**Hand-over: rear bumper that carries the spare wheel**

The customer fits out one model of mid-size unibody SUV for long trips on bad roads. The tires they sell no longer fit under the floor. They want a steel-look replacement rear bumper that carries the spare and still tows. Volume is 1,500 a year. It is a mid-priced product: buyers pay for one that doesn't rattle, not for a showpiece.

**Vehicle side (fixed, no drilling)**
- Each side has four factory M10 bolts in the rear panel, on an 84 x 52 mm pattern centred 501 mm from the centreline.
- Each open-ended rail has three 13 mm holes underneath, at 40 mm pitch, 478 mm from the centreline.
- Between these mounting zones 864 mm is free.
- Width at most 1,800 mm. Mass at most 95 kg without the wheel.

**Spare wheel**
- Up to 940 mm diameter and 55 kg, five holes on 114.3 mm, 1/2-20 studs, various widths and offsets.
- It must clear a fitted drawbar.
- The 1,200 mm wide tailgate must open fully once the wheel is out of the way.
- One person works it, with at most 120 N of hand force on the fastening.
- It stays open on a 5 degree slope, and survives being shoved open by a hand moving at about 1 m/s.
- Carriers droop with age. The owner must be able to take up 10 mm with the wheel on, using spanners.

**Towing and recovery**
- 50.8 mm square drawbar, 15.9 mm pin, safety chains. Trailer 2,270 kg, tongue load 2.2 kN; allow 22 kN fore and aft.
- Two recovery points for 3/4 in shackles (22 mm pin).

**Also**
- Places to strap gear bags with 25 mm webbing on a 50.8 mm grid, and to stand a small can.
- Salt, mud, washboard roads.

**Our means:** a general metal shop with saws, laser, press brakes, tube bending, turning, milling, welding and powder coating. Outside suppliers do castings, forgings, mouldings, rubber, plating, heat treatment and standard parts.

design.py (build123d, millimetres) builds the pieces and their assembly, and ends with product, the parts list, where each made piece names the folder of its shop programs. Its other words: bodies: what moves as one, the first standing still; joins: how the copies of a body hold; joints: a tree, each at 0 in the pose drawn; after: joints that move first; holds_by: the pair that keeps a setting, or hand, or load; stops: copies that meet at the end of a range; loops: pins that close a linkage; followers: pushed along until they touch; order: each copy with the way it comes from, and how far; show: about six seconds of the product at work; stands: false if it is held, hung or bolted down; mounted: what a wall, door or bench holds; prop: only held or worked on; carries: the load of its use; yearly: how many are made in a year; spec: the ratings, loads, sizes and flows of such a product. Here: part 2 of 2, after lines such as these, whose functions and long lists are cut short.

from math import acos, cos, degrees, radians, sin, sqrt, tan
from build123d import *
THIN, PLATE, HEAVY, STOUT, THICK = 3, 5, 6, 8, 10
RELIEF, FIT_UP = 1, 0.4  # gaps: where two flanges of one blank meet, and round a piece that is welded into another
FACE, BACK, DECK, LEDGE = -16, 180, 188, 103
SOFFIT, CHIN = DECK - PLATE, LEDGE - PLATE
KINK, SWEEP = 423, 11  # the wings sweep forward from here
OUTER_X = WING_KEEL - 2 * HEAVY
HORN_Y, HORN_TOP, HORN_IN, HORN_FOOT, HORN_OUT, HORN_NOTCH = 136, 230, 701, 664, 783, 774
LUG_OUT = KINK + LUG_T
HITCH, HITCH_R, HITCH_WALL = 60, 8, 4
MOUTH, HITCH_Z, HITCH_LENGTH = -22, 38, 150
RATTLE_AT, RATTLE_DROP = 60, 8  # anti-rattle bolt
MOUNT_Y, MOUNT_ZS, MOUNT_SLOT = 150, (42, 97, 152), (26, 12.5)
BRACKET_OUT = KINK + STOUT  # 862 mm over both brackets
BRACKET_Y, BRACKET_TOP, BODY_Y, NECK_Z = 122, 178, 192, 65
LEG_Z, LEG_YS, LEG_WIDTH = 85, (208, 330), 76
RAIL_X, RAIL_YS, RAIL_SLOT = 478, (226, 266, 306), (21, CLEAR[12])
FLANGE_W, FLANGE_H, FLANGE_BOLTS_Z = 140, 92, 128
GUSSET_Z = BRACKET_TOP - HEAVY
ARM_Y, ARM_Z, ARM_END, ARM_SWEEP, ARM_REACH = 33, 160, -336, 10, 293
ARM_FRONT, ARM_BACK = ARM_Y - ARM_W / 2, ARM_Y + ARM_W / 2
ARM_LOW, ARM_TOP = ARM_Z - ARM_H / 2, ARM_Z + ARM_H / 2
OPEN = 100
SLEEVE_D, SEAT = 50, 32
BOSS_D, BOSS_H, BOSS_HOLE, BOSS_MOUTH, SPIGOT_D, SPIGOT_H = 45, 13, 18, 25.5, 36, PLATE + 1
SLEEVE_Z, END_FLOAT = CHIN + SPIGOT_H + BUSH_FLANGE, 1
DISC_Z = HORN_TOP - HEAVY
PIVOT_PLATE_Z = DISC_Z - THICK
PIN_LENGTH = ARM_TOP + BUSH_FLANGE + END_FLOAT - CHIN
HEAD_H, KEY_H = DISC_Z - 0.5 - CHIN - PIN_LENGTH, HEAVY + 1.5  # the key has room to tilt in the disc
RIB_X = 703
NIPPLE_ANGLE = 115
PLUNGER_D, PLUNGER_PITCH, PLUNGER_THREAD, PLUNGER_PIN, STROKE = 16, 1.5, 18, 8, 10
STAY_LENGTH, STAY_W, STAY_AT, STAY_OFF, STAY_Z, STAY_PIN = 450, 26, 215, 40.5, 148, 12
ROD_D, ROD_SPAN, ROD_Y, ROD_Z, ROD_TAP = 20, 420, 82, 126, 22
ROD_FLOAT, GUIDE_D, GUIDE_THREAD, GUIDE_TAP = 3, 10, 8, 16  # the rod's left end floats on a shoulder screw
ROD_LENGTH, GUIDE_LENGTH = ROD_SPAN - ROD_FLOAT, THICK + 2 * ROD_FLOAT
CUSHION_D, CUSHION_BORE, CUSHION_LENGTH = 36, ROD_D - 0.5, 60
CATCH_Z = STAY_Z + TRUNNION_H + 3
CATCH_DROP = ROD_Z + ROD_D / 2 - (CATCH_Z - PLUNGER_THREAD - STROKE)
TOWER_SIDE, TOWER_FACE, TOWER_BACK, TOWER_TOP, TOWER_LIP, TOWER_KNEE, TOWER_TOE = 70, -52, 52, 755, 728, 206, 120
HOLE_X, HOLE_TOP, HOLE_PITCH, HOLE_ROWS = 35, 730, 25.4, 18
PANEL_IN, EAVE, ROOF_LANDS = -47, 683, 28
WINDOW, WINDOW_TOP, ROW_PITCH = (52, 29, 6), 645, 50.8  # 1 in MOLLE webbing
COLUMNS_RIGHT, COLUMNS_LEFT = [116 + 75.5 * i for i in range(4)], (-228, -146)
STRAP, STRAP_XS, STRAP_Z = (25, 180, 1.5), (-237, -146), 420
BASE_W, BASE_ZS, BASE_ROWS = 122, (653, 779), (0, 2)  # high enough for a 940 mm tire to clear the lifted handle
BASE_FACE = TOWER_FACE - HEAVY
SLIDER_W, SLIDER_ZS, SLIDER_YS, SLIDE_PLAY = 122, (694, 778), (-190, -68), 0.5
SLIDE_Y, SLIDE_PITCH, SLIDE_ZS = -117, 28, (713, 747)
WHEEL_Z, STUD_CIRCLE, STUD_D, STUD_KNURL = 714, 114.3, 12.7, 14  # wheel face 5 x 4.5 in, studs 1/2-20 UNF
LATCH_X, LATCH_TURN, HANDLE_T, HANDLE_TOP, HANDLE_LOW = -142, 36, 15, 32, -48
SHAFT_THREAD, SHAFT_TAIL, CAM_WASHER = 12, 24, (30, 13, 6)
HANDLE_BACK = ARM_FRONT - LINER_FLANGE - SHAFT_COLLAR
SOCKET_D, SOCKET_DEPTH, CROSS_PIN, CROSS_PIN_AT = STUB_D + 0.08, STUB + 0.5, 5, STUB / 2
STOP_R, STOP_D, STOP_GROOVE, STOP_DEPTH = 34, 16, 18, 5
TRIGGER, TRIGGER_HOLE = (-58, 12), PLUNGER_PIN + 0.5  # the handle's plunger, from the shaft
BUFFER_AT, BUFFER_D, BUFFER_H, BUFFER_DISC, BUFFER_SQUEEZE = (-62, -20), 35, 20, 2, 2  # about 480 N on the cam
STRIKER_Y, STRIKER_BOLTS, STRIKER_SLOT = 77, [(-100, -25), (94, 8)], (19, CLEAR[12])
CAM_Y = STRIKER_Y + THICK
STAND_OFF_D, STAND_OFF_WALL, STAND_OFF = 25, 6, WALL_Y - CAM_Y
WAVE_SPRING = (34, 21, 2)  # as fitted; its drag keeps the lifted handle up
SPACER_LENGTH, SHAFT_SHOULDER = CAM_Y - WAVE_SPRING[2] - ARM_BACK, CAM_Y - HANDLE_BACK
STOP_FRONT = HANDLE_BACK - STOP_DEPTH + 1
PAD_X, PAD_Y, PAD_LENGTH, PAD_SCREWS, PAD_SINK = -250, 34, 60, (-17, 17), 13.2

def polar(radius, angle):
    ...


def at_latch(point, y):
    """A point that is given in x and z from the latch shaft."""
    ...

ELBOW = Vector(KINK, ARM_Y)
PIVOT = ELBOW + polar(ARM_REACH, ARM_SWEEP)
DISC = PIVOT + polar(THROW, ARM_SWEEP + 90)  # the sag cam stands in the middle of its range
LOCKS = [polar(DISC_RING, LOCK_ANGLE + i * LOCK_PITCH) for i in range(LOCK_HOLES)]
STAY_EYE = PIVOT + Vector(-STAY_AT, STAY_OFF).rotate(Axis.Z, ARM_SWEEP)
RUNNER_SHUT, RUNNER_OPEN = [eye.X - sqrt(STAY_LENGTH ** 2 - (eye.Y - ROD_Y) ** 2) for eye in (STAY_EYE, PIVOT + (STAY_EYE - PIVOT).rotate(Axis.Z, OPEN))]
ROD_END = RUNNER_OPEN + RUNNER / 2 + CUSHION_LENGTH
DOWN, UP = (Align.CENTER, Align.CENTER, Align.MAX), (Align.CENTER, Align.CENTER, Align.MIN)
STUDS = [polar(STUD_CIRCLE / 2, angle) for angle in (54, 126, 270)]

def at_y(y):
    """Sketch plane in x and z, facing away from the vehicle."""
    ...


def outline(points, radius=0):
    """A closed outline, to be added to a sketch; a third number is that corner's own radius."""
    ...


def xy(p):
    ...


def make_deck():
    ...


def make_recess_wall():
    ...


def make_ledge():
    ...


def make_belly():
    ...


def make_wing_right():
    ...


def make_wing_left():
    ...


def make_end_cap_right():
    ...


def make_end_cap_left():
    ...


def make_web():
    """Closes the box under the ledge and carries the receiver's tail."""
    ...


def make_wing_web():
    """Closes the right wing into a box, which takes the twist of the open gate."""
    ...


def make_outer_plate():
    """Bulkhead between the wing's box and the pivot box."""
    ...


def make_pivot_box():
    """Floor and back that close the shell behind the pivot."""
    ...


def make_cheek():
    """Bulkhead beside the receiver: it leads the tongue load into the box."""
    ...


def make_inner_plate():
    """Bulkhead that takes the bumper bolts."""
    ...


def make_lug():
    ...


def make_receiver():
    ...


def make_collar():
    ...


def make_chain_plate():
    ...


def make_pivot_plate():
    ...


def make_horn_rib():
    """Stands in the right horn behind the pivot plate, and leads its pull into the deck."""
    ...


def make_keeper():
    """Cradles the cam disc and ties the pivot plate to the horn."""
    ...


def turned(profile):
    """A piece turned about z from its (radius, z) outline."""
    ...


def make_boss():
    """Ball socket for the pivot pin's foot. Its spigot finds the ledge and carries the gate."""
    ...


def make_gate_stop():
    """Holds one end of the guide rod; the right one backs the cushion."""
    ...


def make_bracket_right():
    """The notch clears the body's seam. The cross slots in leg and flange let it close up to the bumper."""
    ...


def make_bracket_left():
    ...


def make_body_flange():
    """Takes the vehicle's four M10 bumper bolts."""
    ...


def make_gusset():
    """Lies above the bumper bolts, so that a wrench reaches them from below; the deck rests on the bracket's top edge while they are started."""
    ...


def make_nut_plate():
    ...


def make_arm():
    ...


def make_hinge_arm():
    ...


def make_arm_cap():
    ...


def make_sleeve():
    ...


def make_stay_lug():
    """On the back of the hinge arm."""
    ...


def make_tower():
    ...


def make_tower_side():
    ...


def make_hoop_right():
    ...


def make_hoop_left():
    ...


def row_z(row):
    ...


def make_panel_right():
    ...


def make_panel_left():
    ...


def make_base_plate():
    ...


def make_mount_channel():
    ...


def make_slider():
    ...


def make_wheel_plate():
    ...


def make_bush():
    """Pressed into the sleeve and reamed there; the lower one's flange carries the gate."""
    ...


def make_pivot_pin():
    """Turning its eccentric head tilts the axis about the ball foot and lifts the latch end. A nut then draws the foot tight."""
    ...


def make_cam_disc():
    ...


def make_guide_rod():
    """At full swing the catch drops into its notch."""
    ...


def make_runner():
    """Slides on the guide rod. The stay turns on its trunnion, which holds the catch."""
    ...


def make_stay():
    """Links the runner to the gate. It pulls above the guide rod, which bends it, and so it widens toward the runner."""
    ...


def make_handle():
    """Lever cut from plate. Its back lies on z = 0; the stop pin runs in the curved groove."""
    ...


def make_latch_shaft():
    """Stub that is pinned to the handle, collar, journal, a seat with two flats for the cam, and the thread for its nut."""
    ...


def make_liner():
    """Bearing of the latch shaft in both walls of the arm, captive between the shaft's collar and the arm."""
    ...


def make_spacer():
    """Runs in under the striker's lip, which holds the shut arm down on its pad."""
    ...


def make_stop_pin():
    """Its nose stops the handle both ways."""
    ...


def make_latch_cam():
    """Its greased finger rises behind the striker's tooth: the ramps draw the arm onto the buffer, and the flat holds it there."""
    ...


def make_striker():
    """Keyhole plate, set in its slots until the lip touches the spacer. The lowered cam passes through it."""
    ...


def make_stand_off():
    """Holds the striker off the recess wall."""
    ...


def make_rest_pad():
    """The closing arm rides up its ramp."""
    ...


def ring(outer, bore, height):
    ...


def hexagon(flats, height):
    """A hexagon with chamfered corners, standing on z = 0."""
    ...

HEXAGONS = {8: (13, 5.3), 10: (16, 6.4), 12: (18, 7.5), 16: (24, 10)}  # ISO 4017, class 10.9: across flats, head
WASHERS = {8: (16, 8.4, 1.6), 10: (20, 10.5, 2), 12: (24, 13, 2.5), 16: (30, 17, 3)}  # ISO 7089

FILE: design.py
LOCK_NUTS = {10: (8.4, 11.4), 12: (10.8, 14.4), 16: (14.8, 19.6)}  # nylon insert, full height, class 10: hexagon, overall
WELD_NUT_H = 9.5  # DIN 928 M12


def make_bolt(d, length):
    with BuildPart() as bolt:
        add(hexagon(*HEXAGONS[d]))
        Cylinder(d / 2, length, align=DOWN)
    return bolt.part

def make_lock_nut(d):
    with BuildPart() as nut:
        add(hexagon(HEXAGONS[d][0], LOCK_NUTS[d][0]))
        Cylinder(0.44 * HEXAGONS[d][0], LOCK_NUTS[d][1], align=UP)
        Hole(d / 2)
    return nut.part


def make_jam_nut(d):
    with BuildPart() as nut:
        add(hexagon(HEXAGONS[d][0], d / 2))
        Hole(d / 2)
    return nut.part


def make_weld_nut():
    with BuildPart() as nut:
        Box(19, 19, WELD_NUT_H, align=UP)
        chamfer(nut.edges().filter_by(Axis.Z), 1.3)
        Hole(6)
    return nut.part


def socket_screw(profile, key):
    with BuildPart() as screw:
        add(turned(profile))
        with BuildSketch(Plane.XY.offset(profile[-1][1])):
            RegularPolygon(key / 2, 6, major_radius=False)
        extrude(amount=-0.6 * key, mode=Mode.SUBTRACT)
    return screw.part


def make_cap_screw(d, length, head, key):
    return socket_screw([(0, -length), (d / 2, -length), (d / 2, 0), (head / 2, 0), (head / 2, d), (0, d)], key)


def make_guide_screw():
    """ISO 7379. Its shoulder seats on the rod's end and slides in the left gate stop."""
    r, shoulder, top = GUIDE_THREAD / 2, GUIDE_D / 2, GUIDE_LENGTH + 7
    return socket_screw([(0, -13), (r, -13), (r, 0), (shoulder, 0), (shoulder, GUIDE_LENGTH), (8, GUIDE_LENGTH), (8, top), (0, top)], 5)


def make_plunger_body():
    """Its spring lies round the stem, inside."""
    with BuildPart() as body:
        add(hexagon(19, 6))
        Cylinder(PLUNGER_D / 2, PLUNGER_THREAD, align=DOWN)
        Hole(PLUNGER_PIN / 2 + 0.1, PLUNGER_THREAD)
        Hole(2.6)
    return body.part


def make_plunger_pin():
    """Pin, stem and mushroom knob, with the pin right out."""
    r, tip = PLUNGER_PIN / 2, -PLUNGER_THREAD - STROKE
    return turned([(0, tip), (r - 0.5, tip), (r, tip + 0.5), (r, -STROKE), (2.5, -STROKE), (2.5, 6), (7, 6), (7, 17, 3), (14, 18, 2), (14, 24, 3), (0, 24)])


def make_stud():
    r, knurl = STUD_D / 2, STUD_KNURL / 2 + 0.04
    return turned([(0, -4), (9, -4), (9, 0), (knurl, 0), (knurl, HEAVY), (r, HEAVY), (r, HEAVY + 39), (r - 1, HEAVY + 40), (0, HEAVY + 40)])


def make_nipple():
    with BuildPart() as nipple:
        add(hexagon(7, 3))
        add(turned([(0, -5.5), (3, -5.5), (3, 0), (2.4, 0), (2.4, 6), (3.25, 8), (2, 10), (0, 10)]))
    return nipple.part


def make_front_pouch():
    """Flap pouch; four straps hang it on the panel's lowest bar."""
    front, sill = PANEL_IN - THIN, row_z(7) - WINDOW[1] / 2
    section = [(front - 1, 200), (front - 1, 276, 8), (front - 22, 280, 12), (front - 40, 244, 40), (front - 40, 200, 14)]
    strap = [(front - 3, sill - 20), (front - 3, sill + 4, 3), (PANEL_IN + 3, sill + 4, 3), (PANEL_IN + 3, sill - 16), (PANEL_IN, sill - 16), (PANEL_IN, sill), (front, sill), (front, sill - 20)]
    with BuildPart() as pouch:
        with BuildSketch(Plane.YZ.offset(-250)):
            add(outline(section))
        extrude(amount=166)
        with BuildSketch(Plane.YZ.offset(-252), Plane.YZ.offset(-88)):  # piping
            add(outline(section))
            offset(amount=1)
        extrude(amount=6)
        with BuildSketch(at_y(front - 20)), Locations((-154, 222)):  # patch
            RectangleRounded(76, 52, 3)
        extrude(amount=23)
        with BuildSketch(*[Plane.YZ.offset(x + dx) for x in COLUMNS_LEFT for dx in (-20, 2)]):
            add(outline(strap))
        extrude(amount=18)
    return pouch.part


def make_rear_pouch():
    """Hangs behind the panel; its webbing comes through the windows as loops for two straps."""
    with BuildPart() as pouch:
        with BuildSketch(at_y(PANEL_IN)), Locations((-185, 425)):
            RectangleRounded(146, 200, 12)
        extrude(amount=-48)
        for rows, proud in ((range(3, 6), 4), ([6], 0)):
            with BuildSketch(at_y(PANEL_IN)), Locations([(x, row_z(row) - 2) for x in COLUMNS_LEFT for row in rows]):
                RectangleRounded(WINDOW[0] - 2, WINDOW[1] - 4, WINDOW[2])
            extrude(amount=THIN + proud)
        with BuildSketch(at_y(PANEL_IN - THIN)), Locations([(x, STRAP_Z) for x in STRAP_XS]):
            Rectangle(*STRAP[:2])
        extrude(amount=STRAP[2], mode=Mode.SUBTRACT)
    return pouch.part


def make_pouch_strap():
    with BuildPart() as strap:
        with BuildSketch(Plane.XZ):
            Rectangle(*STRAP[:2])
        extrude(amount=STRAP[2])
        with BuildSketch(Plane.XZ), Locations((0, 14 - STRAP[1] / 2)):
            Circle(7)  # snap
        extrude(amount=4)
    return strap.part


def toward(point, way):
    """Stands a piece's z axis along `way`."""
    return Plane(point, z_dir=way).location


if __name__ == "__main__":
    lug, cheek, inner_plate, tower_side, bush = make_lug(), make_cheek(), make_inner_plate(), make_tower_side(), make_bush()
    body_flange, gusset, nut_plate, weld_nut, stud = make_body_flange(), make_gusset(), make_nut_plate(), make_weld_nut(), make_stud()
    washer = {d: ring(*sizes) for d, sizes in WASHERS.items()}
    seated = {d: Pos(0, 0, sizes[2]) for d, sizes in WASHERS.items()}
    bolt_12x50, bolt_12x30, bolt_12x25, bolt_10x30 = (make_bolt(*size) for size in ((12, 50), (12, 30), (12, 25), (10, 30)))
    gate_stop, stand_off, plunger_body, plunger_pin = make_gate_stop(), make_stand_off(), make_plunger_body(), make_plunger_pin()
    pad_screw = socket_screw([(0, -12), (2.5, -12), (2.5, -3.1), (5.6, 0), (0, 0)], 3)

    # Each place is a seat for a washer, with z pointing out of the work.
    bumper_bolts = [toward((s * BRACKET_OUT, MOUNT_Y, z), (s, 0, 0)) for s in (1, -1) for z in MOUNT_ZS]
    rail_bolts = [toward((s * RAIL_X, y, LEG_Z), (0, 0, -1)) for s in (1, -1) for y in RAIL_YS]
    base_bolts = [toward((x, BASE_FACE, HOLE_TOP - row * HOLE_PITCH), (0, -1, 0)) for x in (-HOLE_X, HOLE_X) for row in BASE_ROWS]
    slide_bolts = [toward((0, SLIDE_Y, SLIDER_ZS[1]), (0, 0, 1))] + [toward((s * SLIDER_W / 2, SLIDE_Y, z), (s, 0, 0)) for s in (1, -1) for z in SLIDE_ZS]
    striker_bolts = [toward(at_latch(p, STRIKER_Y), (0, -1, 0)) for p in STRIKER_BOLTS]
    disc_bolt, lock_bolt = Pos(*xy(DISC), CHIN + PIN_LENGTH + HEAD_H + KEY_H), Pos(*xy(DISC + LOCKS[0]), HORN_TOP)
    pivot_nut, catch = toward((*xy(PIVOT), CHIN - BOSS_H), (0, 0, -1)), Pos(RUNNER_SHUT, ROD_Y, CATCH_Z)
    trigger = toward(at_latch(TRIGGER, HANDLE_BACK - HANDLE_T), (0, -1, 0))

    buffer = toward(at_latch(BUFFER_AT, ARM_BACK + BUFFER_H - BUFFER_SQUEEZE), (0, -1, 0))
    rattle = toward((-HITCH / 2, MOUTH + RATTLE_AT, HITCH_Z - RATTLE_DROP), (-1, 0, 0))
    behind = lambda depth: Pos(0, 0, -depth) * Rot(180, 0, 0)
    on_latch = lambda y: Location((LATCH_X, y, ARM_Z), (-90, 0, 0))

    assembly = Compound(children=[
        Location() * make_ledge(),  # Ledge-1
        Location() * make_deck(),  # Deck-1
        Location() * make_recess_wall(),  # Recess wall-1
        Location() * make_belly(),  # Belly-1
        Location() * make_wing_right(),  # Wing right-1
        Location() * make_wing_left(),  # Wing left-1
        Location() * make_end_cap_right(),  # End cap right-1
        Location() * make_end_cap_left(),  # End cap left-1
        Location() * make_web(),  # Web-1
        Location() * make_wing_web(),  # Wing web-1
        Pos(OUTER_X, 0, 0) * make_outer_plate(),  # Outer plate-1
        Location() * make_pivot_box(),  # Pivot box-1
        *[Pos(x, 0, 0) * cheek for x in (HITCH / 2, -HITCH / 2 - HEAVY)],  # Cheek
        *[Pos(x, 0, 0) * inner_plate for x in (KINK - HEAVY, -KINK)],  # Inner plate
        *[Pos(x, 0, 0) * lug for x in (KINK, -LUG_OUT)],  # Lug

        Pos(0, MOUTH, HITCH_Z) * make_receiver(),  # Receiver-1
        Pos(0, MOUTH + 1, HITCH_Z - FIT_UP) * make_collar(),  # Collar-1
        Pos(0, 0, HITCH_Z - HITCH / 2 - HEAVY) * make_chain_plate(),  # Chain plate-1
        Pos(*xy(DISC), PIVOT_PLATE_Z) * make_pivot_plate(),  # Pivot plate-1
        Pos(*xy(DISC), DISC_Z) * make_keeper(),  # Keeper-1
        Pos(RIB_X, 0, 0) * make_horn_rib(),  # Horn rib-1
        Pos(*xy(PIVOT), CHIN) * make_boss(),  # Boss-1
        *[Pos(x, 0, 0) * gate_stop for x in (ROD_END, ROD_END - ROD_SPAN - THICK)],  # Gate stop
        Location() * make_bracket_right(),  # Bracket right-1
        Location() * make_bracket_left(),  # Bracket left-1
        *[Pos(s * (BRACKET_OUT + FLANGE_W / 2), BODY_Y, BRACKET_TOP - FLANGE_H / 2) * body_flange for s in (1, -1)],  # Body flange
        *[Location((s * BRACKET_OUT, BODY_Y - HEAVY, GUSSET_Z + HEAVY / 2), (0, 90 - 90 * s, 0)) * gusset for s in (1, -1)],  # Gusset
        *[Pos(s * RAIL_X, RAIL_YS[1], LEG_Z + STOUT) * nut_plate for s in (1, -1)],  # Nut plate
        Pos(0, ARM_Y, ARM_Z) * make_arm(),  # Arm-1
        Location((*xy(ELBOW), ARM_Z), ARM_SWEEP) * make_hinge_arm(),  # Hinge arm-1
        Pos(ARM_END, ARM_Y, ARM_Z) * make_arm_cap(),  # Arm cap-1
        Location((*xy(PIVOT), SLEEVE_Z), NIPPLE_ANGLE) * make_sleeve(),  # Sleeve-1
        Location((*xy(STAY_EYE), STAY_Z), ARM_SWEEP) * make_stay_lug(),  # Stay lug-1
        Location() * make_tower(),  # Tower-1
        *[Pos(x, 0, 0) * tower_side for x in (TOWER_SIDE - PLATE, -TOWER_SIDE)],  # Tower side
        Location() * make_hoop_right(),  # Hoop right-1
        Location() * make_hoop_left(),  # Hoop left-1
        Location() * make_panel_right(),  # Panel right-1
        Location() * make_panel_left(),  # Panel left-1
        Location() * make_base_plate(),  # Base plate-1
        Location() * make_mount_channel(),  # Mount channel-1
        Location() * make_slider(),  # Slider-1
        Pos(0, SLIDER_YS[0], WHEEL_Z) * make_wheel_plate(),  # Wheel plate-1
        *[toward((p.X, SLIDER_YS[0], WHEEL_Z + p.Y), (0, -1, 0)) * stud for p in STUDS],  # Stud
        *[toward((*xy(PIVOT), z), (0, 0, way)) * bush for z, way in ((SLEEVE_Z, 1), (ARM_TOP, -1))],  # Bush
        toward(PIVOT + polar(SLEEVE_D / 2, NIPPLE_ANGLE) + Vector(0, 0, ARM_Z), polar(1, NIPPLE_ANGLE)) * make_nipple(),  # Grease nipple-1
        Location((*xy(PIVOT), CHIN), ARM_SWEEP + 90) * make_pivot_pin(),  # Pivot pin-1
        Location((*xy(DISC), DISC_Z), ARM_SWEEP + 90) * make_cam_disc(),  # Cam disc-1
        Pos(ROD_END, ROD_Y, ROD_Z) * make_guide_rod(),  # Guide rod-1
        toward((ROD_END + THICK, ROD_Y, ROD_Z), (1, 0, 0)) * make_cap_screw(10, 25, 16, 8),  # Rod screw-1
        toward((ROD_END - ROD_LENGTH, ROD_Y, ROD_Z), (-1, 0, 0)) * make_guide_screw(),  # Guide screw-1
        toward((ROD_END, ROD_Y, ROD_Z), (-1, 0, 0)) * ring(CUSHION_D, CUSHION_BORE, CUSHION_LENGTH),  # Cushion-1
        Pos(RUNNER_SHUT, ROD_Y, ROD_Z) * make_runner(),  # Runner-1
        Plane((RUNNER_SHUT, ROD_Y, STAY_Z), STAY_EYE - Vector(RUNNER_SHUT, ROD_Y), (0, 0, 1)).location * make_stay(),  # Stay-1
        Pos(*xy(STAY_EYE), STAY_Z) * socket_screw([(0, -16), (5, -16), (5, 0), (STAY_PIN / 2, 0), (STAY_PIN / 2, 10), (9, 10), (9, 18), (0, 18)], 6),  # Stay screw-1
        catch * plunger_body,  # Catch body-1
        catch * Pos(0, 0, CATCH_DROP) * plunger_pin,  # Catch pin-1
        trigger * plunger_body,  # Lock body-1
        trigger * plunger_pin,  # Lock pin-1
        on_latch(ARM_FRONT) * make_liner(),  # Liner-1
        on_latch(ARM_BACK) * make_spacer(),  # Spacer-1
        on_latch(ARM_BACK + SPACER_LENGTH) * ring(*WAVE_SPRING),  # Wave spring-1
        on_latch(HANDLE_BACK) * make_latch_shaft(),  # Latch shaft-1
        on_latch(CAM_Y) * make_latch_cam(),  # Latch cam-1
        Location((LATCH_X, HANDLE_BACK, ARM_Z), (90, 0, 0)) * make_handle(),  # Handle-1
        Pos(LATCH_X, HANDLE_BACK - CROSS_PIN_AT, ARM_Z - 20) * ring(CROSS_PIN, 3, 40),  # Cross pin-1
        Pos(-STOP_R, 0, 0) * on_latch(STOP_FRONT) * make_stop_pin(),  # Stop pin-1
        Location((LATCH_X, CAM_Y, ARM_Z), (90, 0, 0)) * make_striker(),  # Striker-1
        *[at * behind(THICK) * stand_off for at in striker_bolts],  # Stand-off
        buffer * turned([(0, BUFFER_DISC), (BUFFER_D / 2, BUFFER_DISC), (BUFFER_D / 2, BUFFER_H, 1), (0, BUFFER_H)]),  # Buffer-1
        buffer * turned([(0, -23), (5, -23), (5, 0), (BUFFER_D / 2, 0), (BUFFER_D / 2, BUFFER_DISC), (0, BUFFER_DISC)]),  # Buffer screw-1
        toward(at_latch(BUFFER_AT, CAM_Y), (0, 1, 0)) * make_jam_nut(10),  # Buffer nut-1
        Pos(PAD_X, PAD_Y, LEDGE) * make_rest_pad(),  # Rest pad-1
        *[Pos(PAD_X + x, PAD_Y, ARM_LOW - 1) * pad_screw for x in PAD_SCREWS],  # Pad screw
        *[at * behind(STOUT + HEAVY) * weld_nut for at in bumper_bolts],  # Weld nut
        *[at * behind(STOUT + PLATE) * weld_nut for at in rail_bolts],  # Weld nut
        rattle * weld_nut,  # Weld nut
        *[at * behind(THICK + STAND_OFF + PLATE) * weld_nut for at in striker_bolts],  # Weld nut
        *[at * washer[12] for at in [*bumper_bolts, *rail_bolts, *base_bolts, disc_bolt, *striker_bolts]],  # Washer M12
        *[at * seated[12] * bolt_12x30 for at in [*bumper_bolts, *rail_bolts, *base_bolts]],  # Bolt M12
        *[at * behind(HEAVY + PLATE) * make_lock_nut(12) for at in base_bolts],  # Lock nut M12
        on_latch(CAM_Y + THICK + CAM_WASHER[2]) * make_lock_nut(12),  # Lock nut M12
        *[at * seated[12] * bolt_12x50 for at in striker_bolts],  # Striker bolt
        *[at * washer[16] for at in (pivot_nut, catch * seated[16].inverse())],  # Washer M16
        pivot_nut * seated[16] * make_lock_nut(16),  # Lock nut M16-1
        disc_bolt * seated[12] * bolt_12x25,  # Disc bolt-1
        rattle * Pos(0, 0, 25 - HITCH_WALL) * bolt_12x25,  # Anti-rattle bolt-1
        rattle * Pos(0, 0, WELD_NUT_H) * make_jam_nut(12),  # Jam nut-1
        *[at * washer[10] for at in slide_bolts],  # Washer M10
        *[at * seated[10] * bolt_10x30 for at in slide_bolts],  # Bolt M10
        *[at * behind(2 * PLATE + SLIDE_PLAY * (i > 0)) * make_lock_nut(10) for i, at in enumerate(slide_bolts)],  # Lock nut M10
        lock_bolt * washer[8],  # Washer M8-1
        lock_bolt * seated[8] * make_bolt(8, 16),  # Bolt M8-1
        on_latch(CAM_Y + THICK) * ring(*CAM_WASHER),  # Cam washer-1
        Location() * make_front_pouch(),  # Front pouch-1
        Location() * make_rear_pouch(),  # Rear pouch-1
        *[Pos(x, PANEL_IN - THIN, STRAP_Z) * make_pouch_strap() for x in STRAP_XS],  # Pouch strap
    ])

BLACK = "#434347 paint"  # textured black powder


def made(names, material="mild steel S235", finish=BLACK):
    return {name: {"folder": name.lower().replace(" ", "_").replace("-", "_"), "material": material, "finish": finish} for name in names.split(", ")}


def standard(name, finish="zinc steel"):
    return {"bought": name, "finish": finish}


def thread(d, pitch, end, male=False):
    return [{"male": male, "d": d, "pitch": pitch, "from": [0, 0, 0], "to": [0, 0, end]}]


def copies(name, *numbers):
    return [f"{name}-{n}" for n in numbers]


def put(way, *names, travel=150):
    """One step of assembly; a name without a number is the piece's first copy."""
    return {"put": [n if n[0] == "@" or n[-1].isdigit() and "-" in n else n + "-1" for n in names], "from": list(way), "travel": travel}


def welds(piece, others):
    return [[*put(ABOVE, piece, other)["put"], "weld"] for other in others.split(", ")]


ABOVE, BELOW, OUTSIDE, INSIDE, RIGHT, LEFT = (0, 0, 1), (0, 0, -1), (0, -1, 0), (0, 1, 0), (1, 0, 0), (-1, 0, 0)
YELLOW = "#cdb377 zinc steel"
STUD_NAMES = copies("Stud", 1, 2, 3)
PLUNGER = {**standard("stainless indexing plunger M16 x 1.5, pin 8, stroke 10, spring 15 to 35 N", "stainless steel"), "material": "stainless steel 303", "grams": 30}
BUFFER = "rubber buffer 35 x 20 with M10 x 23 stud, 55 Shore A"


def bracket_steps(n, hand, out):
    """Welds one bracket and its nut plate, and bolts them on."""
    first, rail = (3 * n - 2, 3 * n - 1, 3 * n), (3 * n + 4, 3 * n + 5, 3 * n + 6)
    return [
        {"group": f"nut plate {n}", "steps": [put(ABOVE, f"Nut plate-{n}"), put(ABOVE, *copies("Weld nut", *rail))]},
        {"group": f"bracket {n}", "steps": [put(ABOVE, f"Bracket {hand}"), put(out, f"Body flange-{n}"), put(out, f"Gusset-{n}")]},
        put(INSIDE, f"@bracket {n}"), *[{"put": copies(name, *first), "path": [[35 * out[0], 0, 0], [0, 0, -200]]} for name in ("Washer M12", "Bolt M12")],
        put(ABOVE, f"@nut plate {n}"), put(BELOW, *copies("Washer M12", *rail), travel=20), put(BELOW, *copies("Bolt M12", *rail), travel=40)]


product = {
    "name": "Rear bumper with swing-out spare tire carrier",
    "yearly": 1500,
    "pieces": {
        **made("Ledge, Deck, Recess wall, Belly, Wing right, Wing left, End cap right, End cap left, Web, Cheek, Inner plate, Lug, Collar, Chain plate"),
        **made("Wing web, Outer plate, Pivot box, Pivot plate, Keeper, Horn rib, Boss, Gate stop, Nut plate"),
        **made("Receiver, Stay", "structural steel S355"),
        **made("Bracket right, Bracket left, Body flange, Gusset", "structural steel S500MC"),
        **made("Arm, Hinge arm, Arm cap, Sleeve, Stay lug, Stop pin, Tower, Tower side, Hoop right, Hoop left, Panel right, Panel left"),
        **made("Base plate, Mount channel, Slider, Wheel plate"),
        **made("Bush", "phosphor bronze", "bronze"),
        **made("Pivot pin, Latch shaft", "steel C45", "zinc steel"),
        **made("Cam disc, Latch cam, Striker, Stand-off, Runner", finish="zinc steel"),
        **made("Guide rod", "stainless steel 304", "stainless steel"),
        **made("Handle", "aluminium 6061-T6"),
        **made("Liner, Spacer, Rest pad", "acetal (POM)", "black plastic"),
        "Stud": {**standard("press-in wheel stud 1/2-20 UNF x 46, knurled"), "material": "steel", "grams": 52},
        "Grease nipple": {**standard("grease nipple DIN 71412 A M6"), "material": "steel", "grams": 3, "threads": thread(6, 1, -5.5, True)},
        "Weld nut": {"bought": "square weld nut DIN 928 M12", "finish": BLACK, "material": "mild steel S235", "grams": 19, "threads": thread(12, 1.75, WELD_NUT_H)},
        "Buffer": {**standard(BUFFER, "black rubber"), "material": "rubber EPDM", "grams": 20},
        "Buffer screw": {**standard(BUFFER), "material": "steel", "grams": 28, "threads": thread(10, 1.5, -23, True)},
        "Cushion": {**standard("polyurethane bump stop for a 20 mm shaft, 36 x 60, 80 Shore A", "black rubber"), "material": "TPU", "grams": 50},
        "Cam washer": {**standard("heavy washer DIN 7349 M12"), "material": "steel", "grams": 27},
        "Wave spring": {**standard("wave spring 21 x 34, 4 mm free, 100 N at 2 mm", "stainless steel"), "material": "stainless spring steel 301", "grams": 3},
        **{f"{name} body": {**PLUNGER, "threads": thread(PLUNGER_D, PLUNGER_PITCH, -PLUNGER_THREAD, True)} for name in ("Catch", "Lock")}, "Catch pin": PLUNGER, "Lock pin": PLUNGER,
        "Stay screw": {**standard("shoulder screw ISO 7379 12 x 10, M10"), "material": "steel", "grams": 30, "threads": thread(10, 1.5, -16, True)},
        "Guide screw": {**standard("shoulder screw ISO 7379 10 x 16, M8"), "material": "steel", "grams": 24, "threads": thread(GUIDE_THREAD, 1.25, -13, True)},
        "Cross pin": {**standard("spring pin ISO 8752 5 x 40", "stainless steel"), "material": "stainless steel 304", "grams": 4},
        "Rod screw": standard("ISO4762 M10x25"), "Striker bolt": standard("ISO4017 M12x50", YELLOW), "Buffer nut": standard("ISO4035 M10"), "Pad screw": standard("ISO10642 M5x12"),
        "Bolt M12": standard("ISO4017 M12x30", YELLOW), "Disc bolt": standard("ISO4017 M12x25", YELLOW), "Anti-rattle bolt": standard("ISO4017 M12x25", YELLOW),
        "Jam nut": standard("ISO4035 M12", YELLOW), "Bolt M10": standard("ISO4017 M10x30", YELLOW), "Bolt M8": standard("ISO4017 M8x16", YELLOW),
        **{f"Washer M{d}": standard(f"ISO7089 M{d}", YELLOW) for d in WASHERS},
        **{f"Lock nut M{d}": standard(f"ISO10511 M{d}", YELLOW) for d in LOCK_NUTS},
        "Front pouch": {"bought": "MOLLE flap pouch", "prop": True, "material": "fabric", "finish": "#b59868 fabric", "grams": 120},
        "Rear pouch": {"bought": "MOLLE utility pouch", "prop": True, "material": "fabric", "finish": "#b59868 fabric", "grams": 200},
        "Pouch strap": {"bought": "MOLLE snap strap, 1 in webbing", "prop": True, "material": "fabric", "finish": "#b59868 fabric", "grams": 10},
    },
    "bodies": {
        "bumper": ["Ledge-1"],
        "gate": [*put(ABOVE, "Arm", "Hinge arm", "Arm cap", "Sleeve", "Stay lug", "Tower", "Hoop right", "Hoop left", "Panel right", "Panel left", "Base plate",
                      "Mount channel", "Slider", "Wheel plate", "Grease nipple", "Liner", "Spacer", "Stop pin", "Wave spring", "Stay screw", "Front pouch", "Rear pouch")["put"],
                 *copies("Pouch strap", 1, 2), *copies("Tower side", 1, 2), *copies("Bush", 1, 2), *STUD_NAMES, *copies("Washer M12", 13, 14, 15, 16), *copies("Bolt M12", 13, 14, 15, 16),
                 *copies("Lock nut M12", 1, 2, 3, 4), *[c for name in ("Washer M10", "Bolt M10", "Lock nut M10") for c in copies(name, 1, 2, 3, 4, 5)]],
        "latch": ["Latch shaft-1", "Handle-1", "Cross pin-1", "Latch cam-1", "Cam washer-1", "Lock nut M12-5", "Lock body-1"],
        "lock": ["Lock pin-1"],
        "runner": ["Runner-1", "Washer M16-2", "Catch body-1"],
        "stay": ["Stay-1"],
        "catch": ["Catch pin-1"],
    },

    # Screws in tapped holes and the plungers go in with thread locker, which is not listed as a join
    "joins": [  # MIG fillet and open-corner welds; the nuts are tacked
        *welds("Ledge", "Recess wall, Web, Belly, Boss, Gate stop-1, Gate stop-2, Inner plate-1, Inner plate-2, Lug-1, Wing right, End cap right"),
        *welds("Web", "Belly, Inner plate-1, Inner plate-2"), *welds("Recess wall", "Inner plate-1, End cap right, Gate stop-1, Gate stop-2, Weld nut-14, Weld nut-15"),
        *welds("Deck", "Recess wall, Inner plate-1, Inner plate-2, End cap right, End cap left, Wing left"),
        *welds("Belly", "Lug-1, Lug-2, Inner plate-1, Inner plate-2, Receiver"),
        *welds("Lug-1", "Wing right, Inner plate-1"), *welds("Lug-2", "Wing left, Inner plate-2, Deck"), *welds("Receiver", "Web, Collar, Chain plate, Weld nut-13"),
        *[w for name in copies("Cheek", 1, 2) for w in welds(name, "Receiver, Ledge, Web, Belly")],  # to the belly by the seam along its slot
        *welds("Wing web", "Ledge, Wing right, Inner plate-1, Outer plate"), *welds("Outer plate", "Ledge, Wing right, Deck"),
        *welds("Pivot box", "Outer plate, Recess wall, Deck, End cap right"),
        *welds("Pivot plate", "End cap right, Keeper"), *welds("Keeper", "End cap right"), *welds("Horn rib", "End cap right, Deck"),
        *[w for n, hand in ((1, "right"), (2, "left")) for w in welds(f"Bracket {hand}", f"Body flange-{n}, Gusset-{n}") + welds(f"Gusset-{n}", f"Body flange-{n}")],
        *[[f"{'Inner plate' if n < 6 else 'Nut plate'}-{n // 3 % 2 + 1}", f"Weld nut-{n + 1}", "weld"] for n in range(12)],
        *welds("Arm", "Hinge arm, Arm cap, Tower side-1, Tower side-2, Hoop left, Panel right, Panel left, Stop pin"),
        *welds("Hinge arm", "Sleeve, Stay lug, Hoop right"), *welds("Tower", "Tower side-1, Tower side-2, Panel right"),
        *welds("Hoop right", "Tower side-1, Panel right"), *welds("Hoop left", "Tower side-2, Panel left"), *welds("Panel left", "Tower side-2"),
        *welds("Base plate", "Mount channel"), *welds("Slider", "Wheel plate"),
        *[[name, "Wheel plate-1", "press"] for name in STUD_NAMES], *[[name, "Sleeve-1", "press"] for name in copies("Bush", 1, 2)], ["Cushion-1", "Guide rod-1", "press"],
        ["Cross pin-1", "Handle-1", "press"], ["Cross pin-1", "Latch shaft-1", "press"],
        ["Front pouch-1", "Panel left-1", "rests"],  # both pouches are strapped on and snapped shut, their straps sewn to them
    ],

    # The wheel's height, its reach and the sag cam are set by moving bolts to other holes, and are not listed as joints
    "joints": [
        {"name": "swing", "type": "hinge", "on": "bumper", "moves": "gate", "at": [*xy(PIVOT), ARM_Z], "axis": ABOVE, "range": [0, OPEN], "after": {"lock": STROKE, "handle": LATCH_TURN},
         "holds_by": ["Guide rod-1", "Catch pin-1"]},
        {"name": "handle", "type": "hinge", "on": "gate", "moves": "latch", "at": [LATCH_X, ARM_Y, ARM_Z], "axis": INSIDE, "range": [0, LATCH_TURN], "after": {"lock": STROKE},
         "holds_by": ["Lock pin-1", "Arm-1"]},
        {"name": "lock", "type": "slide", "on": "latch", "moves": "lock", "at": at_latch(TRIGGER, HANDLE_BACK), "axis": OUTSIDE, "range": [0, STROKE]},
        {"name": "run", "type": "slide", "on": "bumper", "moves": "runner", "at": [RUNNER_SHUT, ROD_Y, ROD_Z], "axis": RIGHT, "range": [-1, RUNNER_OPEN - RUNNER_SHUT + 1]},
        {"name": "stay", "type": "hinge", "on": "runner", "moves": "stay", "at": [RUNNER_SHUT, ROD_Y, STAY_Z], "axis": ABOVE},
        {"name": "catch", "type": "slide", "on": "runner", "moves": "catch", "at": [RUNNER_SHUT, ROD_Y, CATCH_Z], "axis": ABOVE, "range": [-CATCH_DROP, STROKE - CATCH_DROP]},
    ],
    "loops": [{"between": ["stay", "gate"], "at": [*xy(STAY_EYE), STAY_Z], "axis": ABOVE}],
    "stops": [
        {"joint": "swing", "at": 0, "between": ["Arm-1", "Buffer-1"]}, {"joint": "swing", "at": OPEN, "between": ["Runner-1", "Cushion-1"]},
        *[{"joint": "handle", "at": at, "between": ["Handle-1", "Stop pin-1"]} for at in (0, LATCH_TURN)],
    ],
    "followers": [{"joint": "catch", "between": ["Catch pin-1", "Guide rod-1"], "toward": -1}],
    # The weldments are coated before anything is screwed or pressed on; the latch is fitted with the gate open, and the brackets go on the vehicle first
    "order": [
        put(ABOVE, "Ledge"), put(BELOW, "Boss"), put(ABOVE, "Recess wall"), put(INSIDE, "Weld nut-14", "Weld nut-15"), put(ABOVE, "Gate stop-1", "Gate stop-2"),
        *[{"group": f"bulkhead {n}", "steps": [put(ABOVE, f"Inner plate-{n}"), put(way, *copies("Weld nut", 3 * n - 2, 3 * n - 1, 3 * n))]} for n, way in ((1, LEFT), (2, RIGHT))],
        put(INSIDE, "@bulkhead 1", "@bulkhead 2", travel=200), put(BELOW, "Web"),
        {"group": "hitch", "steps": [put(ABOVE, "Receiver"), put(RIGHT, "Cheek-1"), put(LEFT, "Cheek-2")]}, put(OUTSIDE, "@hitch", travel=200),
        put(OUTSIDE, "Belly", travel=250), put(BELOW, "Lug-1", "Lug-2"), put(ABOVE, "Deck"), put(BELOW, "Wing right", "Wing left"),
        put(RIGHT, "End cap right", travel=200), put(LEFT, "End cap left", travel=200),
        put(INSIDE, "Outer plate", travel=200), put(INSIDE, "Wing web", "Pivot box"),
        put(OUTSIDE, "Collar"), put(LEFT, "Weld nut-13"), put(BELOW, "Chain plate"),
        put(INSIDE, "Horn rib"), put(OUTSIDE, "Pivot plate"), put(ABOVE, "Keeper"),  # the pivot plate is welded last, on a dummy pin that the fixture holds plumb in the boss
        {"group": "rattle bolt", "steps": [put(ABOVE, "Anti-rattle bolt"), put(RIGHT, "Jam nut")]}, put(LEFT, "@rattle bolt", travel=30),
        {"group": "stay", "steps": [put(ABOVE, "Guide rod"), put(LEFT, "Runner"), put(RIGHT, "Cushion"), put(ABOVE, "Stay"), put(ABOVE, "Washer M16-2"), put(ABOVE, "Catch body", "Catch pin")]},
        put(ABOVE, "@stay"), put(RIGHT, "Rod screw-1", travel=30), put(LEFT, "Guide screw", travel=35),
        {"group": "striker", "steps": [put(ABOVE, "Striker"), put(OUTSIDE, "Buffer", "Buffer screw"), put(INSIDE, "Buffer nut")]},
        put(OUTSIDE, "Stand-off-1", "Stand-off-2"), put(OUTSIDE, "@striker"), put(OUTSIDE, "Washer M12-18", "Washer M12-19"), put(OUTSIDE, "Striker bolt-1", "Striker bolt-2"),
        put(ABOVE, "Rest pad"), put(ABOVE, "Pad screw-1", "Pad screw-2"),
        {"group": "tower", "steps": [put(ABOVE, "Tower"), put(RIGHT, "Tower side-1"), put(LEFT, "Tower side-2")]},
        {"group": "gate", "steps": [
            put(ABOVE, "Arm"), put(LEFT, "Arm cap"), put(RIGHT, "Hinge arm"), put(polar(1, ARM_SWEEP), "Sleeve"), put(INSIDE, "Stay lug"), put(OUTSIDE, "Stop pin"),
            put(ABOVE, "@tower"), put(ABOVE, "Hoop right", "Hoop left", travel=600), put((0, -1, 1), "Panel right"), put(OUTSIDE, "Panel left"),
            put(BELOW, "Bush-1"), put(ABOVE, "Bush-2"), put(polar(1, NIPPLE_ANGLE), "Grease nipple"), put(OUTSIDE, "Liner"),
            put(INSIDE, "Spacer")]},
        put(OUTSIDE, "@gate", travel=300), put(ABOVE, "Pivot pin", travel=180), put(BELOW, "Washer M16-1", travel=40), put(BELOW, "Lock nut M16", travel=40), put(ABOVE, "Stay screw"),
        put(ABOVE, "Cam disc"), put(ABOVE, "Washer M12-17", "Washer M8"), put(ABOVE, "Disc bolt", "Bolt M8"),
        {"group": "lever", "steps": [put(ABOVE, "Handle"), put(INSIDE, "Latch shaft"), put(ABOVE, "Cross pin"), put(OUTSIDE, "Lock body", "Lock pin")]},
        {"put": ["Wave spring-1"], "path": [[0, 4, 0], [0, 0, 120]]}, put(ABOVE, "Latch cam"), put(ABOVE, "Cam washer"), put(OUTSIDE, "@lever"), put(INSIDE, "Lock nut M12-5", travel=40),
        {"group": "base", "steps": [put(ABOVE, "Base plate"), put(OUTSIDE, "Mount channel")]}, put(OUTSIDE, "@base"),
        *[put(OUTSIDE, *copies(name, *range(13, 17))) for name in ("Washer M12", "Bolt M12")],
        {"put": copies("Lock nut M12", 1, 2, 3, 4), "path": [[0, 40, 0], [0, 150, -150]]},  # in under the tower's lip
        {"group": "carrier", "steps": [put(ABOVE, "Slider"), put(OUTSIDE, "Wheel plate"), put(INSIDE, *STUD_NAMES)]}, put(OUTSIDE, "@carrier"),
        *[put(way, f"{name}-{n}", travel=32) for out, back, n in ((RIGHT, LEFT, 3), (LEFT, RIGHT, 5), (RIGHT, LEFT, 2), (LEFT, RIGHT, 4), (ABOVE, BELOW, 1))
          for way, name in ((out, "Washer M10"), (out, "Bolt M10"), (back, "Lock nut M10"))],
        *bracket_steps(1, "right", RIGHT), *bracket_steps(2, "left", LEFT),
        {"put": ["Rear pouch-1"], "path": [[0, 8, 0], [0, 200, 0]]}, put(BELOW, "Pouch strap-1", "Pouch strap-2", travel=400), {"put": ["Front pouch-1"], "path": [[0, 0, 18], [0, -200, 0]]},
    ],
    "show": [{"move": {"lock": STROKE}, "seconds": 0.6}, {"move": {"handle": LATCH_TURN}, "seconds": 1}, {"move": {"lock": STROKE - 1}, "seconds": 0.2},
             {"move": {"swing": OPEN}, "seconds": 4}],
    "stands": False,
    "mounted": ["Body flange-1", "Body flange-2", "Bracket right-1", "Bracket left-1"],  # to the vehicle's rear panel and rails
    "carries": [{"on": STUD_NAMES, "newtons": 550}, {"on": ["Receiver-1"], "newtons": 2200}],
    "spec": {
        "size": [1630, 565, 786], "grams": 86000, "mates": [["Wheel plate-1", "PCD 114.3"]],  # three studs of the wheel's five
        "loads": [{"on": "Receiver-1", "newtons": 22000, "way": OUTSIDE}, {"joint": "handle", "newtons": 250}],  # a class III trailer's weight; a hand's full force
    },
}
